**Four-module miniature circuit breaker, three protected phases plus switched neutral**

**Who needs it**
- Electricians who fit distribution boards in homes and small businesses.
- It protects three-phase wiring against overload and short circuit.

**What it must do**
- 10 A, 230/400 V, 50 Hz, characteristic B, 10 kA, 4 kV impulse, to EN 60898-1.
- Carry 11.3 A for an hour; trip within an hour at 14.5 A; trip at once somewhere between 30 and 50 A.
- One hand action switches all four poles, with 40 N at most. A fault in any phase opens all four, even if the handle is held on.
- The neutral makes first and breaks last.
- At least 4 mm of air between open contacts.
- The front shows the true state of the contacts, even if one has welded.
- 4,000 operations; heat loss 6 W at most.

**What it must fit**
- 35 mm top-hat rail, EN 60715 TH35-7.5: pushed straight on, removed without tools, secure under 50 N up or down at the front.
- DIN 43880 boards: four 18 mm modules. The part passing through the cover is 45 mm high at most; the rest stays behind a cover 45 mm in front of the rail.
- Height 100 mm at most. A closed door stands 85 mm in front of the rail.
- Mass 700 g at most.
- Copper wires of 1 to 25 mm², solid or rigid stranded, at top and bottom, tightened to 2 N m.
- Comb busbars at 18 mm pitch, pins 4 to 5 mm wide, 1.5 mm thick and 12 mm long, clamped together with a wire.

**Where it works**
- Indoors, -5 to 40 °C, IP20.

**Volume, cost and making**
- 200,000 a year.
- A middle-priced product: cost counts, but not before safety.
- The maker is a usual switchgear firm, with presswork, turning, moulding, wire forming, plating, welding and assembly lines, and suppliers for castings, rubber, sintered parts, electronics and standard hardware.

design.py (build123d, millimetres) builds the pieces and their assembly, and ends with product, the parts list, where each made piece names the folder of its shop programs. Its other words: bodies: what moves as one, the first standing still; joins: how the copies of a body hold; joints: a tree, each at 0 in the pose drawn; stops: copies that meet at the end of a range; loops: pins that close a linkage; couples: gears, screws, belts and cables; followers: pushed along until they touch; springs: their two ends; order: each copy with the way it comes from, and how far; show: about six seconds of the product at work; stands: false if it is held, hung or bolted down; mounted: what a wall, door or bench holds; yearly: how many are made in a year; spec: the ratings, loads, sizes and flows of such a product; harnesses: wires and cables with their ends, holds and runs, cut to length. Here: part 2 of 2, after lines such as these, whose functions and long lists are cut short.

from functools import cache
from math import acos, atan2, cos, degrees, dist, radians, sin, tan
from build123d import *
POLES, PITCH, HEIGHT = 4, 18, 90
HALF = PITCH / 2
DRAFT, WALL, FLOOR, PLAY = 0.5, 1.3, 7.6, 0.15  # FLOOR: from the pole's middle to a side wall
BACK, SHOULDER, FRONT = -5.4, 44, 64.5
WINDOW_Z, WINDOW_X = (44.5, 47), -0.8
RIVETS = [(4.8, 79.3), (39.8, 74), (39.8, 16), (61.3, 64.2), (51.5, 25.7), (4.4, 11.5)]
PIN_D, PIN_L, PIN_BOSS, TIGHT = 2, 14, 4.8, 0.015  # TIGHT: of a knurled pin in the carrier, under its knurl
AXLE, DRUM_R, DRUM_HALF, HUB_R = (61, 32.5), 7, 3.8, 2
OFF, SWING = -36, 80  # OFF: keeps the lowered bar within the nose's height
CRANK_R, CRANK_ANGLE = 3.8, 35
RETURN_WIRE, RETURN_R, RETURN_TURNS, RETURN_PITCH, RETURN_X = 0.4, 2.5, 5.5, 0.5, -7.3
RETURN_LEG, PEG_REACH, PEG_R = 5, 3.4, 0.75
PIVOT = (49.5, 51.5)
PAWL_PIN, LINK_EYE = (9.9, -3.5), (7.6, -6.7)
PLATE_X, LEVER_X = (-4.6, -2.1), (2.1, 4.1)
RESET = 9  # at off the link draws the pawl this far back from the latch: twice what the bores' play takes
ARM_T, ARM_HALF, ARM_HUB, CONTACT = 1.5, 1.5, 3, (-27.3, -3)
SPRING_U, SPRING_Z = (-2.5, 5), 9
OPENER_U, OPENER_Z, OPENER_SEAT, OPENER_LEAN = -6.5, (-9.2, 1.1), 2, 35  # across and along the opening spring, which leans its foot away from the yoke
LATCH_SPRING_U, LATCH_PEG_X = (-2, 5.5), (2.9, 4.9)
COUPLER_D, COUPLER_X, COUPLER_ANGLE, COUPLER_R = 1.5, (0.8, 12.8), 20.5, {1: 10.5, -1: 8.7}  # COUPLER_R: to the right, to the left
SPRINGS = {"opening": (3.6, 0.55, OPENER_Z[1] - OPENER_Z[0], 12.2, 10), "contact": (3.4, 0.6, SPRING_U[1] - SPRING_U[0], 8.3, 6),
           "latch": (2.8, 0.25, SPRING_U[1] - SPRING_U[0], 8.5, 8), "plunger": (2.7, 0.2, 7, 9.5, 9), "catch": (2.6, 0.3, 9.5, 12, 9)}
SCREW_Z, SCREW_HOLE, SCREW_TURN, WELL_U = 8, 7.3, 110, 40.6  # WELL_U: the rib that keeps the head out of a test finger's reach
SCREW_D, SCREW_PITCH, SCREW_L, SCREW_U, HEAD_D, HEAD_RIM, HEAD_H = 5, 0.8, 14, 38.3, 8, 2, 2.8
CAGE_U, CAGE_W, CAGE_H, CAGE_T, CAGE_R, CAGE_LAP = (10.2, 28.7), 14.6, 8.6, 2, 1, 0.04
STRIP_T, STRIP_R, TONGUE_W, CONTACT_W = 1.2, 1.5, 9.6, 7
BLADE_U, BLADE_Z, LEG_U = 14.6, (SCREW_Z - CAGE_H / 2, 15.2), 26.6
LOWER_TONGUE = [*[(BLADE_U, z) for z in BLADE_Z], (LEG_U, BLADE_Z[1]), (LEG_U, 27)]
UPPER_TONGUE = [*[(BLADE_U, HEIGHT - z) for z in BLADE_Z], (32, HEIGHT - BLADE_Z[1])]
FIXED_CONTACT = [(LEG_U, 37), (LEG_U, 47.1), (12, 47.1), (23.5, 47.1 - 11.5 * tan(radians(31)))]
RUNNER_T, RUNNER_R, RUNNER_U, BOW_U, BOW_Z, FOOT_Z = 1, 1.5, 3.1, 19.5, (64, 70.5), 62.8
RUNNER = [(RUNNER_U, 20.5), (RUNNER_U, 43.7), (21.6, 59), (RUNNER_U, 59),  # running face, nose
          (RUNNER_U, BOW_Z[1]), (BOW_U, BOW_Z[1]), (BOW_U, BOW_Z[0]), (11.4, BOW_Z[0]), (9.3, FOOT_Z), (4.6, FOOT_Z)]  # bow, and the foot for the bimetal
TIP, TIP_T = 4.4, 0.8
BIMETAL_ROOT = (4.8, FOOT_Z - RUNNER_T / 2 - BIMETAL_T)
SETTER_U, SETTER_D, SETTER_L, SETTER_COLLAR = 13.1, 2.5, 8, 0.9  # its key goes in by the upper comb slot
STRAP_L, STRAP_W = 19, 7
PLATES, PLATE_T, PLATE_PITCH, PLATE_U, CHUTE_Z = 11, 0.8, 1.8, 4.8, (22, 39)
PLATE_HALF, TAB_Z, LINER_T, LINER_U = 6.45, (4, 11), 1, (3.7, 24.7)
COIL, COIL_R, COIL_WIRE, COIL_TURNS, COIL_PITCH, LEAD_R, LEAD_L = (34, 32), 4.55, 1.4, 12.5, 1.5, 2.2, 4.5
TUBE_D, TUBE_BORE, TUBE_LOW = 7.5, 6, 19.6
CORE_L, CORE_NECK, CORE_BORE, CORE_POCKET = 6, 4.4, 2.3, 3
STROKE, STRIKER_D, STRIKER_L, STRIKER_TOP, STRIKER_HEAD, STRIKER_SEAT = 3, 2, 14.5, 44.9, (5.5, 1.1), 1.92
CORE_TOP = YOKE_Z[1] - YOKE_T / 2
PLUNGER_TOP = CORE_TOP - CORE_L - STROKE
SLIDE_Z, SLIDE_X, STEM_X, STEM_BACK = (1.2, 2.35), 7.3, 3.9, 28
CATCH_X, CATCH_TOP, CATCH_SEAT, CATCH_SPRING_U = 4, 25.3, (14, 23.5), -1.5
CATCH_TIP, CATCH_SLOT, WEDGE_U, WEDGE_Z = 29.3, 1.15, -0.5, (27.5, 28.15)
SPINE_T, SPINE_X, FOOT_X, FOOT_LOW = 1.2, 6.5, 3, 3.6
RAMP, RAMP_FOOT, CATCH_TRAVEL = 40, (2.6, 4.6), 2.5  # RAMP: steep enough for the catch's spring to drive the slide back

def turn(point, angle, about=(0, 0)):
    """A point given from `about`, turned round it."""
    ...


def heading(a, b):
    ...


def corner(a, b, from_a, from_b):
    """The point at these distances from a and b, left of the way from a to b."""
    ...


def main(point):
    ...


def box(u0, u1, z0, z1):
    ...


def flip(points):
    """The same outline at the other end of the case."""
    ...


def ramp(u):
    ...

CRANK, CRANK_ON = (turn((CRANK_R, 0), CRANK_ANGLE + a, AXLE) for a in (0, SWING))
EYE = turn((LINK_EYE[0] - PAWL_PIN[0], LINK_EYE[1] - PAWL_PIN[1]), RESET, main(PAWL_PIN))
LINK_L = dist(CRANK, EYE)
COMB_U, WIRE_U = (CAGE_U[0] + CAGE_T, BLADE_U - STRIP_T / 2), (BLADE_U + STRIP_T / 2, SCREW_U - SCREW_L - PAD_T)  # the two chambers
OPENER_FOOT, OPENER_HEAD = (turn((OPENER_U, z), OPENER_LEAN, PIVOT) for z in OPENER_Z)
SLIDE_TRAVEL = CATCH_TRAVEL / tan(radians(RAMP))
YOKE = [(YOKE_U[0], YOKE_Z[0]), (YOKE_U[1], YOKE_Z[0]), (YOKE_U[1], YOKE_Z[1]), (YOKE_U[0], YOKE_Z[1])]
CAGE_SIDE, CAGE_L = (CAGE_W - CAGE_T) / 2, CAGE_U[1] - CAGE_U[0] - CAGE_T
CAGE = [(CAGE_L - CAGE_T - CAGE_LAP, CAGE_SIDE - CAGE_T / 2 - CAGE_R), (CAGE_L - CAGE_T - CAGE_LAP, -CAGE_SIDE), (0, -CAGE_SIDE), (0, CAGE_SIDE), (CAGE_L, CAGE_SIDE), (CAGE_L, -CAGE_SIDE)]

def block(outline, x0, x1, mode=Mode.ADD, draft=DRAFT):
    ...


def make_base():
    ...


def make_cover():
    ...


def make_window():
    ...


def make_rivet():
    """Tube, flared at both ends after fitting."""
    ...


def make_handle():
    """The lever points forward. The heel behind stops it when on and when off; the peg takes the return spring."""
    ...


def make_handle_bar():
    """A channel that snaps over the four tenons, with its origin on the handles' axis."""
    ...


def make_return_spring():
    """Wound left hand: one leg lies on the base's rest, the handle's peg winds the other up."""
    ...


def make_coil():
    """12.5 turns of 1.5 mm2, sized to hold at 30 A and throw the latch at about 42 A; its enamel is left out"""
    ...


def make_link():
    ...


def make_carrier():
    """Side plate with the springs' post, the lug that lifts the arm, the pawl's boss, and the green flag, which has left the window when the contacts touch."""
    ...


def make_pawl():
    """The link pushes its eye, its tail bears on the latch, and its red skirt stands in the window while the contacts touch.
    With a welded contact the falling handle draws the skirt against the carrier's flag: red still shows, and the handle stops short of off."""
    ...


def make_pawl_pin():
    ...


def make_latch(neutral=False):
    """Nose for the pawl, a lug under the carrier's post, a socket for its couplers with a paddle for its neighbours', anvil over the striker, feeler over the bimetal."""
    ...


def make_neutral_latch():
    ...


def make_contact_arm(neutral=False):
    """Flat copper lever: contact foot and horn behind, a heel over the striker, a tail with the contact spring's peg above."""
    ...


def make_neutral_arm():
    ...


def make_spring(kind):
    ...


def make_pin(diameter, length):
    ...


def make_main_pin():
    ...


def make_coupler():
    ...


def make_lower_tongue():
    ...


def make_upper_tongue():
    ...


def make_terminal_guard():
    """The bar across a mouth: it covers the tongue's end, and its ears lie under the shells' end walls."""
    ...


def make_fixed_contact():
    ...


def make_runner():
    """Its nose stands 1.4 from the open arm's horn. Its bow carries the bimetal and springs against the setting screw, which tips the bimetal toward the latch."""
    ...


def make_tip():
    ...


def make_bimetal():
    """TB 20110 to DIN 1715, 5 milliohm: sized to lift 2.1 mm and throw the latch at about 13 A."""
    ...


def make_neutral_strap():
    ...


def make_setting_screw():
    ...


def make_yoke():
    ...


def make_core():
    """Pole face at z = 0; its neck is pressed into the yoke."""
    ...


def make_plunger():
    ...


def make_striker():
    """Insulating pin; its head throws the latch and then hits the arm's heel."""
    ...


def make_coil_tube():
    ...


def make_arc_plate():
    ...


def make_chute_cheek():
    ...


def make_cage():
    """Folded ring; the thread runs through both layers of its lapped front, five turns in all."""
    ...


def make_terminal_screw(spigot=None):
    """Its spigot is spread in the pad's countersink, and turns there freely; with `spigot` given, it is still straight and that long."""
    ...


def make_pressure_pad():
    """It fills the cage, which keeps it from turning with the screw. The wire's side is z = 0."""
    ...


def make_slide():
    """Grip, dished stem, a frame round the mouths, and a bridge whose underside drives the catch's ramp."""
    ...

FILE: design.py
def make_catch():
    """Its spine's edges run in the shells from foot to head. Its tip has a lead-in of about 30 degrees and reaches 1.3 behind
    the lip of the EN 60715 TH35 rail, where the wedge at its root bears on the lip, 0.5 before the catch's stop."""
    toe = ramp(6.7)
    foot = [(0.5, FOOT_LOW), (3.8, FOOT_LOW), (7.3, 6.4), (7.3, toe[1]), toe, RAMP_FOOT, (0.5, RAMP_FOOT[1] + 2)]
    head = [(0.5, CATCH_SEAT[1]), (0.5, CATCH_TOP), (WEDGE_U, CATCH_TOP), (WEDGE_U, WEDGE_Z[0]), (-CATCH_SLOT, WEDGE_Z[1]), (-CATCH_SLOT, CATCH_TIP),
            (-1.8, CATCH_TIP), (-5.2, 27.2), (-5.2, CATCH_SEAT[1])]
    with BuildPart() as part:
        for outline, half in ((box(0, SPINE_T, FOOT_LOW, CATCH_TOP), SPINE_X), (foot, FOOT_X), (head, CATCH_X)):
            for way in (-1, 1):
                block(outline, 0, way * half)
        for way in (-1, 1):
            block(box(-4, -1.8, 24.7, 26.5), way * CATCH_X, way * SPINE_T / 2, Mode.SUBTRACT)
    return part.part


ALL, PHASES, NEUTRAL = range(POLES), range(POLES - 1), POLES - 1
ENDS = [(i, upper) for i in ALL for upper in (0, 1)]
COUPLERS = [(i, way) for i in ALL for way in (-1, 1) if i + way in ALL]
ALONG_X, FORWARD = Rot(0, 90, 0), Rot(90, 0, 0)


def point(pole, at=(0, 0), x=0):
    return [HALF + pole * PITCH + x, -at[0], at[1]]


def place(pole, at=(0, 0), x=0, angle=0):
    return Pos(*point(pole, at, x)) * Rot(-angle, 0, 0)


def at_end(pole, upper, at=(0, 0)):
    return place(pole, flip([at])[0] if upper else at) * Rot(0, 180 * upper, 0)


if __name__ == "__main__":
    base, cover, window, rivet, handle, link = make_base(), make_cover(), make_window(), make_rivet(), make_handle(), make_link()
    carrier, pawl, pawl_pin, latch, coupler, arm = make_carrier(), make_pawl(), make_pawl_pin(), make_latch(), make_coupler(), make_contact_arm()
    lower_tongue, upper_tongue, fixed_contact, tip, runner = make_lower_tongue(), make_upper_tongue(), make_fixed_contact(), make_tip(), make_runner()
    bimetal, strap, setter, arc_plate, chute_cheek = make_bimetal(), make_neutral_strap(), make_setting_screw(), make_arc_plate(), make_chute_cheek()
    coil, yoke, core, plunger, coil_tube = make_coil(), make_yoke(), make_core(), make_plunger(), make_coil_tube()
    cage, screw, pad, guard, slide, catch = make_cage(), make_terminal_screw(), make_pressure_pad(), make_terminal_guard(), make_slide(), make_catch()
    pin, main_pin, striker, return_spring = make_pin(PIN_D, PIN_L), make_main_pin(), make_striker(), make_return_spring()
    spring = {kind: make_spring(kind) for kind in SPRINGS}
    assembly = Compound(children=[
        *[place(i) * base for i in ALL],  # Base
        *[place(i) * cover for i in ALL],  # Cover
        *[place(i, (FRONT, WINDOW_Z[0])) * window for i in ALL],  # Window
        *[place(NEUTRAL / 2, c) * ALONG_X * rivet for c in RIVETS],  # Rivet
        *[place(i, AXLE, -PIN_L / 2) * ALONG_X * pin for i in ALL],  # Axle
        *[place(i, PIVOT, -PIN_L / 2) * ALONG_X * main_pin for i in ALL],  # Main pin
        *[place(i, AXLE, angle=OFF) * handle for i in ALL],  # Handle
        place(NEUTRAL / 2, AXLE, angle=OFF) * make_handle_bar(),  # Handle bar-1
        *[place(i, AXLE, RETURN_X) * ALONG_X * return_spring for i in ALL],  # Return spring
        *[place(i, CRANK, angle=heading(CRANK, EYE)) * link for i in ALL],  # Link
        *[place(i, PIVOT) * carrier for i in ALL],  # Carrier
        *[place(i, main(PAWL_PIN), angle=RESET) * pawl for i in ALL],  # Pawl
        *[place(i, main(PAWL_PIN), LEVER_X[1] + PLAY) * ALONG_X * pawl_pin for i in ALL],  # Pawl pin
        *[place(i, PIVOT) * latch for i in PHASES],  # Latch
        place(NEUTRAL, PIVOT) * make_neutral_latch(),  # Neutral latch-1
        *[place(i, turn((COUPLER_R[way], 0), COUPLER_ANGLE, PIVOT), way * COUPLER_X[0]) * Rot(0, 90 * way, 0) * coupler for i, way in COUPLERS],  # Coupler
        *[place(i, PIVOT) * arm for i in PHASES],  # Contact arm
        place(NEUTRAL, PIVOT) * make_neutral_arm(),  # Neutral arm-1
        *[place(i, OPENER_FOOT, angle=OPENER_LEAN) * spring["opening"] for i in ALL],  # Opening spring
        *[place(i, main((SPRING_U[0], SPRING_Z))) * FORWARD * spring["contact"] for i in ALL],  # Contact spring
        *[place(i, main((LATCH_SPRING_U[0], SPRING_Z)), sum(LATCH_PEG_X) / 2) * FORWARD * spring["latch"] for i in ALL],  # Latch spring
        *[place(i, LOWER_TONGUE[0]) * lower_tongue for i in ALL],  # Lower tongue
        *[place(i, UPPER_TONGUE[0]) * upper_tongue for i in ALL],  # Upper tongue
        *[place(i, FIXED_CONTACT[0]) * fixed_contact for i in ALL],  # Fixed contact
        *[place(i, main((CONTACT[0], CONTACT[1] - TIP_T))) * tip for i in ALL],  # Contact tip
        *[place(i, RUNNER[0]) * runner for i in ALL],  # Arc runner
        *[place(i, BIMETAL_ROOT) * bimetal for i in PHASES],  # Bimetal
        *[place(i, (SETTER_U, BOW_Z[0] + RUNNER_T / 2 + SETTER_L)) * setter for i in PHASES],  # Setting screw
        place(NEUTRAL, (LEG_U + STRIP_T / 2, COIL[1] + STRAP_L / 2), angle=-90) * strap,  # Neutral strap-1
        *[place(i, (COIL[0], COIL[1] - COIL_PITCH * COIL_TURNS / 2)) * Rot(0, 0, 180) * coil for i in PHASES],  # Coil
        *[place(i, YOKE[0]) * yoke for i in PHASES],  # Yoke
        *[place(i, (COIL[0], CORE_TOP - CORE_L)) * core for i in PHASES],  # Core
        *[place(i, (COIL[0], TUBE_LOW)) * coil_tube for i in PHASES],  # Coil tube
        *[place(i, (COIL[0], TUBE_LOW)) * plunger for i in PHASES],  # Plunger
        *[place(i, (COIL[0], STRIKER_TOP - STRIKER_L)) * striker for i in PHASES],  # Striker
        *[place(i, (COIL[0], PLUNGER_TOP)) * spring["plunger"] for i in PHASES],  # Plunger spring
        *[place(i, (PLATE_U + k * PLATE_PITCH, CHUTE_Z[0])) * arc_plate for i in ALL for k in range(PLATES)],  # Arc plate
        *[place(i, (LINER_U[0], CHUTE_Z[0]), way * (PLATE_HALF + LINER_T / 2)) * chute_cheek for i in ALL for way in (-1, 1)],  # Chute cheek
        *[at_end(*end, (CAGE_U[0] + CAGE_T / 2, SCREW_Z)) * cage for end in ENDS],  # Cage
        *[at_end(*end, (SCREW_U, SCREW_Z)) * FORWARD * Rot(0, 0, SCREW_TURN) * screw for end in ENDS],  # Terminal screw
        *[at_end(*end, (WIRE_U[1], SCREW_Z)) * FORWARD * pad for end in ENDS],  # Pressure pad
        *[at_end(*end, (BLADE_U, 0)) * guard for end in ENDS],  # Terminal guard
        *[at_end(*end) * slide for end in ENDS],  # Slide
        *[at_end(*end) * catch for end in ENDS],  # Catch
        *[at_end(*end, (CATCH_SPRING_U, CATCH_SEAT[0])) * spring["catch"] for end in ENDS],  # Catch spring
    ])


def dropped(handle):
    """How far an unlatched pawl has turned at this angle of the handle, with its carrier open."""
    crank, pin = turn((CRANK_R, 0), CRANK_ANGLE + handle, AXLE), main(PAWL_PIN)
    return heading(pin, corner(crank, pin, LINK_L, dist(PAWL_PIN, LINK_EYE))) - heading(pin, EYE)


def copy(name, index):
    return f"{name}-{index + 1}"


def put(names, way=None, travel=20):
    step = {"put": [names] if isinstance(names, str) else names}
    return step | {"from": way, "travel": travel} if way else step


def made(name, material, finish, **more):
    return {name: {"folder": name.lower().replace(" ", "_"), "material": material, "finish": finish, **more}}


def hinge(name, on, at, **more):
    return {"name": name, "type": "hinge", "on": on, "moves": name, "at": at, "axis": [-1, 0, 0], **more}


def glide(name, at, axis, travel, **more):
    return {"name": name, "type": "slide", "on": "frame", "moves": name, "at": at, "axis": axis, "range": [0, travel], **more}


def braid(name, pole, length, *ends):
    """Ends are (copy, place, heading)."""
    welds = {key: {"on": on, "by": "weld", "at": point(pole, at), "out": [0, -cos(radians(way)), sin(radians(way))]} for key, (on, at, way) in zip("ab", ends)}
    return {"name": name, "after": f"@works {pole + 1}", "ends": welds, "runs": [["a", length, "b"]],
            "wires": [[f"L{pole + 1}" if pole in PHASES else "N", "a.1", "b.1", "1.5 mm2 PTFE flex brown", 10]]}


RIGHT, ABOVE, BELOW, BEFORE, BEHIND = [1, 0, 0], [0, 0, 1], [0, 0, -1], [0, -1, 0], [0, 1, 0]
LATCHED = {f"pawl {i + 1}": -RESET for i in ALL}
ON = {"handles": SWING, **LATCHED}
PAD_RUN = WIRE_U[1] - WIRE_U[0]
SCREW_RUN = PAD_RUN / SCREW_PITCH * 360
CAGE_RUN = COMB_U[1] - COMB_U[0] - 0.14  # until the tongue's edges lie in the cage's corners
PAWL_DROP, FALLING = dropped(SWING), -35  # FALLING: a pawl whose carrier is half open
bodies = {"frame": [], "handles": ["Handle bar-1", *[copy("Handle", i) for i in ALL]]}
joints = [hinge("handles", "frame", point(0, AXLE), range=[0, SWING], after=dict.fromkeys(LATCHED, 0))]
stops = [{"joint": "handles", "at": at, "between": ["Handle-1", "Base-1"]} for at in (0, SWING)]
joins = [[copy("Rivet", k), outer, "stake"] for k in range(len(RIVETS)) for outer in ("Base-1", copy("Cover", NEUTRAL))]
loops, couples, followers, springs, order, harnesses = [], [], [], [], [], []

for i in ALL:
    def my(name):
        return copy(name, i)

    n, phase = i + 1, i in PHASES
    carrier_, pawl_, latch_, link_, arm_, plunger_ = (f"{name} {n}" for name in ("carrier", "pawl", "latch", "link", "arm", "plunger"))
    couplers = {way: copy("Coupler", k) for k, (pole, way) in enumerate(COUPLERS) if pole == i}
    trippers = [my("Striker"), my("Bimetal")] * phase + [copy("Coupler", k) for k, (pole, way) in enumerate(COUPLERS) if pole + way == i]
    unlatched = {"handles": SWING} | {name: FALLING for name in LATCHED if name != pawl_}  # the poles fall together
    plates, cheeks = [copy("Arc plate", PLATES * i + k) for k in range(PLATES)], [copy("Chute cheek", 2 * i + k) for k in (0, 1)]
    lever, blade, winding = (my("Latch"), my("Contact arm"), my("Coil")) if phase else ("Neutral latch-1", "Neutral arm-1", "Neutral strap-1")
    bodies |= {carrier_: [my("Carrier"), my("Main pin"), my("Pawl pin")], pawl_: [my("Pawl")], latch_: [lever, *couplers.values()], link_: [my("Link")], arm_: [blade]}
    joints += [hinge(carrier_, "frame", point(i, PIVOT)), hinge(pawl_, carrier_, point(i, main(PAWL_PIN)), range=[PAWL_DROP - 0.5, 0], after=unlatched),
               # No hand sets the pawl: the link turns it until the latch stops it
               hinge(link_, pawl_, point(i, EYE)),
               hinge(latch_, carrier_, point(i, PIVOT), range=[-14 if phase else -9, 0]), hinge(arm_, carrier_, point(i, PIVOT), range=[-10.5, 0])]
    loops += [{"between": [link_, "handles"], "at": point(i, CRANK), "axis": [1, 0, 0]}]
    followers += [{"joint": latch_, "between": [lever, *trippers, my("Pawl")], "toward": 1},
                  {"joint": arm_, "between": [blade, my("Contact tip"), *[my("Striker")] * phase], "toward": 1}]
    springs += [{"copy": my("Opening spring"), "from": ["frame", point(i, OPENER_FOOT)], "to": [carrier_, point(i, OPENER_HEAD)]},
                {"copy": my("Return spring"), "from": ["frame", point(i, turn((-RETURN_LEG, -RETURN_R), 0, AXLE), RETURN_X)],
                 "to": ["handles", point(i, turn((-PEG_REACH, RETURN_R), 0, AXLE), RETURN_X + RETURN_TURNS * RETURN_PITCH)]},
                *[{"copy": my(name), "from": [body, point(i, main((span[0], SPRING_Z)), x)], "to": [carrier_, point(i, main((span[1], SPRING_Z)), x)]}
                  for name, body, span, x in (("Contact spring", arm_, SPRING_U, 0), ("Latch spring", latch_, LATCH_SPRING_U, sum(LATCH_PEG_X) / 2))]]
    joins += [[my("Main pin"), my("Carrier"), "press"], [my("Pawl pin"), my("Carrier"), "press"],
              ["Handle bar-1", my("Handle"), "snap"], *[[name, lever, "press"] for name in couplers.values()],
              *[[plate, cheek, "press"] for plate in plates for cheek in cheeks],
              [my("Contact tip"), my("Fixed contact"), "solder"],  # silver brazed between electrodes
              [winding, my("Fixed contact"), "weld"], [winding, my("Lower tongue"), "weld"], *[[my("Bimetal"), my("Arc runner"), "weld"]] * phase]  # resistance welds
    under = UPPER_TONGUE[-1][1] - STRIP_T / 2
    harnesses += [braid(f"Braid {n}", i, 13 if phase else 22, (my("Bimetal") if phase else my("Upper tongue"), (30, BIMETAL_ROOT[1] if phase else under), -37 if phase else -60),
                        (blade, main((SPRING_U[0] - 3, 6)), 180 if phase else 150)),
                  braid(f"Terminal braid {n}", i, 9.8, (my("Upper tongue"), (27, under), -90), (my("Arc runner"), (BOW_U + RUNNER_T / 2, sum(BOW_Z) / 2), 0))]  # it keeps the terminal's loads off the bimetal
    for upper in (0, 1):
        k, out = 2 * i + upper, ABOVE if upper else BELOW
        cage_, screw_, pad_, slide_, catch_ = (f"{name} {k + 1}" for name in ("cage", "screw", "pad", "slide", "catch"))
        axis, tip_ = (list(at_end(i, upper, (u, SCREW_Z)).position) for u in (CAGE_U[1], SCREW_U - SCREW_L))
        bodies |= {cage_: [copy("Cage", k)], screw_: [copy("Terminal screw", k)], pad_: [copy("Pressure pad", k)], slide_: [copy("Slide", k)], catch_: [copy("Catch", k)]}
        # Once the pad bears, the screw turns on and its thread draws the cage; that last travel is the cage's slide
        joints += [glide(cage_, axis, BEFORE, CAGE_RUN, after={screw_: SCREW_RUN}),
                   glide(pad_, tip_, BEHIND, PAD_RUN, on=cage_), hinge(screw_, pad_, tip_, axis=BEHIND, range=[0, SCREW_RUN]),
                   glide(slide_, list(at_end(i, upper, (STEM_BACK, SLIDE_Z[0])).position), BEFORE, SLIDE_TRAVEL),
                   glide(catch_, list(at_end(i, upper, (0, CATCH_TOP)).position), out, CATCH_TRAVEL)]
        followers += [{"joint": catch_, "between": [copy("Catch", k), copy("Slide", k)], "toward": -1}]
        couples += [{"follows": pad_, "drive": screw_, "ratio": SCREW_PITCH / 360, "between": [copy("Cage", k), copy("Terminal screw", k)]}]
        springs += [{"copy": copy("Catch spring", k), **{key: [body, list(at_end(i, upper, (CATCH_SPRING_U, z)).position)]
                                                         for key, body, z in zip(("from", "to"), ("frame", catch_), CATCH_SEAT)}}]
        order += [{"group": f"terminal {k + 1}", "steps": [put(copy("Cage", k)), put(copy("Pressure pad", k), ABOVE), put(copy("Terminal screw", k), BEFORE)]},
                  {"group": f"clip {k + 1}", "steps": [put(copy("Slide", k)), {"put": [copy("Catch", k)], "path": [[0, 0, 3.4 * out[2]], [0, 12, 0]]}, put(copy("Terminal guard", k), out)]}]
    release = []
    if phase:
        bodies[plunger_] = [my("Plunger"), my("Striker")]
        joints += [glide(plunger_, point(i, COIL), ABOVE, STROKE, after=ON)]
        springs += [{"copy": my("Plunger spring"), "from": [plunger_, point(i, (COIL[0], PLUNGER_TOP))], "to": ["frame", point(i, (COIL[0], PLUNGER_TOP + SPRINGS["plunger"][2]))]}]
        joins += [[my("Core"), my("Yoke"), "press"], [my("Coil tube"), my("Core"), "press"], [my("Striker"), my("Plunger"), "press"],
                  [my("Setting screw"), my("Arc runner"), "glue"]]  # locking lacquer, put on after calibration
        release = [put(my("Yoke"), BEFORE), *[put(my(name), BELOW, 45) for name in ("Core", "Coil tube", "Plunger spring", "Plunger")], put(my("Striker"), ABOVE, 30)]
    order += [
        {"group": f"chute {n}", "steps": [put(cheeks[0]), put(plates, RIGHT), put(cheeks[1], RIGHT)]},
        {"group": f"magnetic {n}", "steps": [put(my("Fixed contact")), put(my("Contact tip"), ABOVE), put(winding, BEFORE), put(my("Lower tongue"), BEHIND),
                                             *release, put(f"@terminal {2 * i + 1}", BELOW)]},
        {"group": f"works {n}", "steps": [put(my("Carrier")), *[put(name, RIGHT) for name in (my("Main pin"), blade, my("Contact spring"), my("Pawl"), my("Pawl pin"), lever, my("Latch spring"))]]},
        *[{"group": f"thermal {n}", "steps": [put(my("Arc runner")), put(my("Bimetal"), RIGHT), put(my("Setting screw"), ABOVE)]}] * phase,
        {"group": f"inlet {n}", "steps": [put(my("Upper tongue")), put(f"@terminal {2 * i + 2}", ABOVE)]},
        {"group": f"pole {n}", "steps": [put(my("Base")), *[put(name, RIGHT) for name in (
            my("Axle"), f"@clip {2 * i + 1}", f"@clip {2 * i + 2}", f"@thermal {n}" if phase else my("Arc runner"), f"@inlet {n}",
            f"@chute {n}", f"@magnetic {n}", f"@works {n}", my("Opening spring"), my("Return spring"), my("Handle"), my("Link"),
            [copy("Catch spring", 2 * i + k) for k in (0, 1)], my("Window"), my("Cover"))], *[put(name, [way, 0, 0]) for way, name in couplers.items()]]}]

followers += [entry for entry in reversed(followers) if entry["joint"] in ("latch 1", "latch 2")]  # a trip also passes from right to left
order += [put("@pole 1"), *[put(f"@pole {i + 2}", RIGHT) for i in PHASES],
          put([copy("Rivet", k) for k in range(len(RIVETS))], RIGHT, 80), put("Handle bar-1", [0, -cos(radians(OFF)), sin(radians(OFF))])]
CASE, LEVERS, GREY, NATURAL, ZINC = "PA6-GF30 V0", "PBT-GF30 V0", "#77767e plastic", "#d8d0b4 plastic", "zinc steel"

product = {
    "name": "Miniature circuit breaker 3+N, B10",
    "yearly": 200000,
    "pieces": {
        **made("Base", CASE, "#d9dbdc plastic"), **made("Cover", CASE, "#d9dbdc plastic"), **made("Window", "PC V0", "clear"),
        **made("Rivet", "brass C260", "nickel", set=True),
        **made("Handle", "PA6 V0", "#56535c plastic"), **made("Handle bar", "PA6 V0", GREY), **made("Slide", "PA6 V0", GREY), **made("Catch", LEVERS, GREY),
        **made("Carrier", LEVERS, "#9cc860 plastic"), **made("Pawl", CASE, "#c0281e plastic"), **made("Latch", LEVERS, NATURAL),
        **made("Neutral latch", LEVERS, NATURAL), **made("Striker", LEVERS, NATURAL), **made("Terminal guard", "PA6 V0", GREY), **made("Neutral arm", "copper ETP", "silver"),
        **made("Link", "spring steel", "steel"), **made("Coupler", "bolt steel 23MnB4", ZINC), **made("Main pin", "bolt steel 23MnB4", ZINC), **made("Pawl pin", "cold-heading steel C10C", ZINC),
        **made("Contact arm", "copper ETP", "silver"), **made("Fixed contact", "copper ETP", "copper"), **made("Contact tip", "silver contact AgSnO2", "silver"),
        **made("Lower tongue", "copper ETP", "silver"), **made("Neutral strap", "copper ETP", "copper"), **made("Bimetal", "bimetal strip steel", "stainless steel"),  # MnCuNi on FeNi36
        **made("Upper tongue", "copper ETP", "silver"), **made("Arc runner", "steel DC01", "copper"),
        **made("Arc plate", "steel DC01", "nickel"), **made("Chute cheek", "vulcanised fibre", "#a8503c plastic"),
        **made("Coil", "copper ETP", "copper"), **made("Yoke", "steel DC01", ZINC), **made("Coil tube", "PA6 V0", "white plastic"),
        **made("Core", "cold-heading steel C10C", ZINC), **made("Plunger", "cold-heading steel C10C", ZINC), **made("Pressure pad", "steel C45", ZINC),
        **made("Cage", "steel DC01", ZINC, threads=[{"male": False, "d": SCREW_D, "pitch": SCREW_PITCH, "from": [0, -CAGE_L - CAGE_T / 2, 0], "to": [0, CAGE_T / 2 - CAGE[0][0], 0]}]),
        **made("Terminal screw", "bolt steel 23MnB4", "brass", set=True, threads=[{"male": True, "d": SCREW_D, "pitch": SCREW_PITCH, "from": [0, 0, -SCREW_PITCH], "to": [0, 0, -SCREW_L]}]),  # yellow zinc
        **{name: entry for kind in ("return", *SPRINGS) for name, entry in made(f"{kind.title()} spring", "spring steel", "steel").items()},
        "Axle": {"bought": "ISO2338 2x14"}, "Setting screw": {"bought": "ISO4026 M2.5x8"},
    },
    "bodies": bodies, "joins": joins, "joints": joints, "stops": stops, "loops": loops, "couples": couples, "followers": followers, "springs": springs,
    "order": order, "harnesses": harnesses,
    "show": [{"move": ON | {"handles": 12}, "seconds": 0.3, "steady": True}, {"move": ON, "seconds": 1.2, "steady": True}, {"move": ON | {"plunger 1": STROKE}, "seconds": 0.8},
             *[{"move": ON | dict(zip(LATCHED, pawls)), "seconds": 0.4} for pawls in ([FALLING] * 2, [FALLING] * 3, [PAWL_DROP] * POLES)],
             *[{"move": {"handles": at, "plunger 1": 0, **dict.fromkeys(LATCHED, dropped(at))}, "seconds": 0.2, "steady": True} for at in range(SWING, -1, -20)],
             *[{"move": {f"slide {2 * i + 1}": at for i in ALL}, "seconds": 0.7} for at in (SLIDE_TRAVEL, 0)]],
    "stands": False, "mounted": [copy(name, i) for name in ("Base", "Cover") for i in ALL],  # they hang on the rail and the catches keep them there
    "spec": {"mates": [["Base-2", "DIN foot"], ["Base-1", "comb terminal", point(0, (sum(COMB_U) / 2, 0)), BELOW]],
             "size": [POLES * PITCH, None, HEIGHT], "volts": 400, "amps": 10, "hz": 50, "ka": 10, "bil_kv": 4, "watts_lost": 5.2, "ip": "IP20", "grams": 616},
}
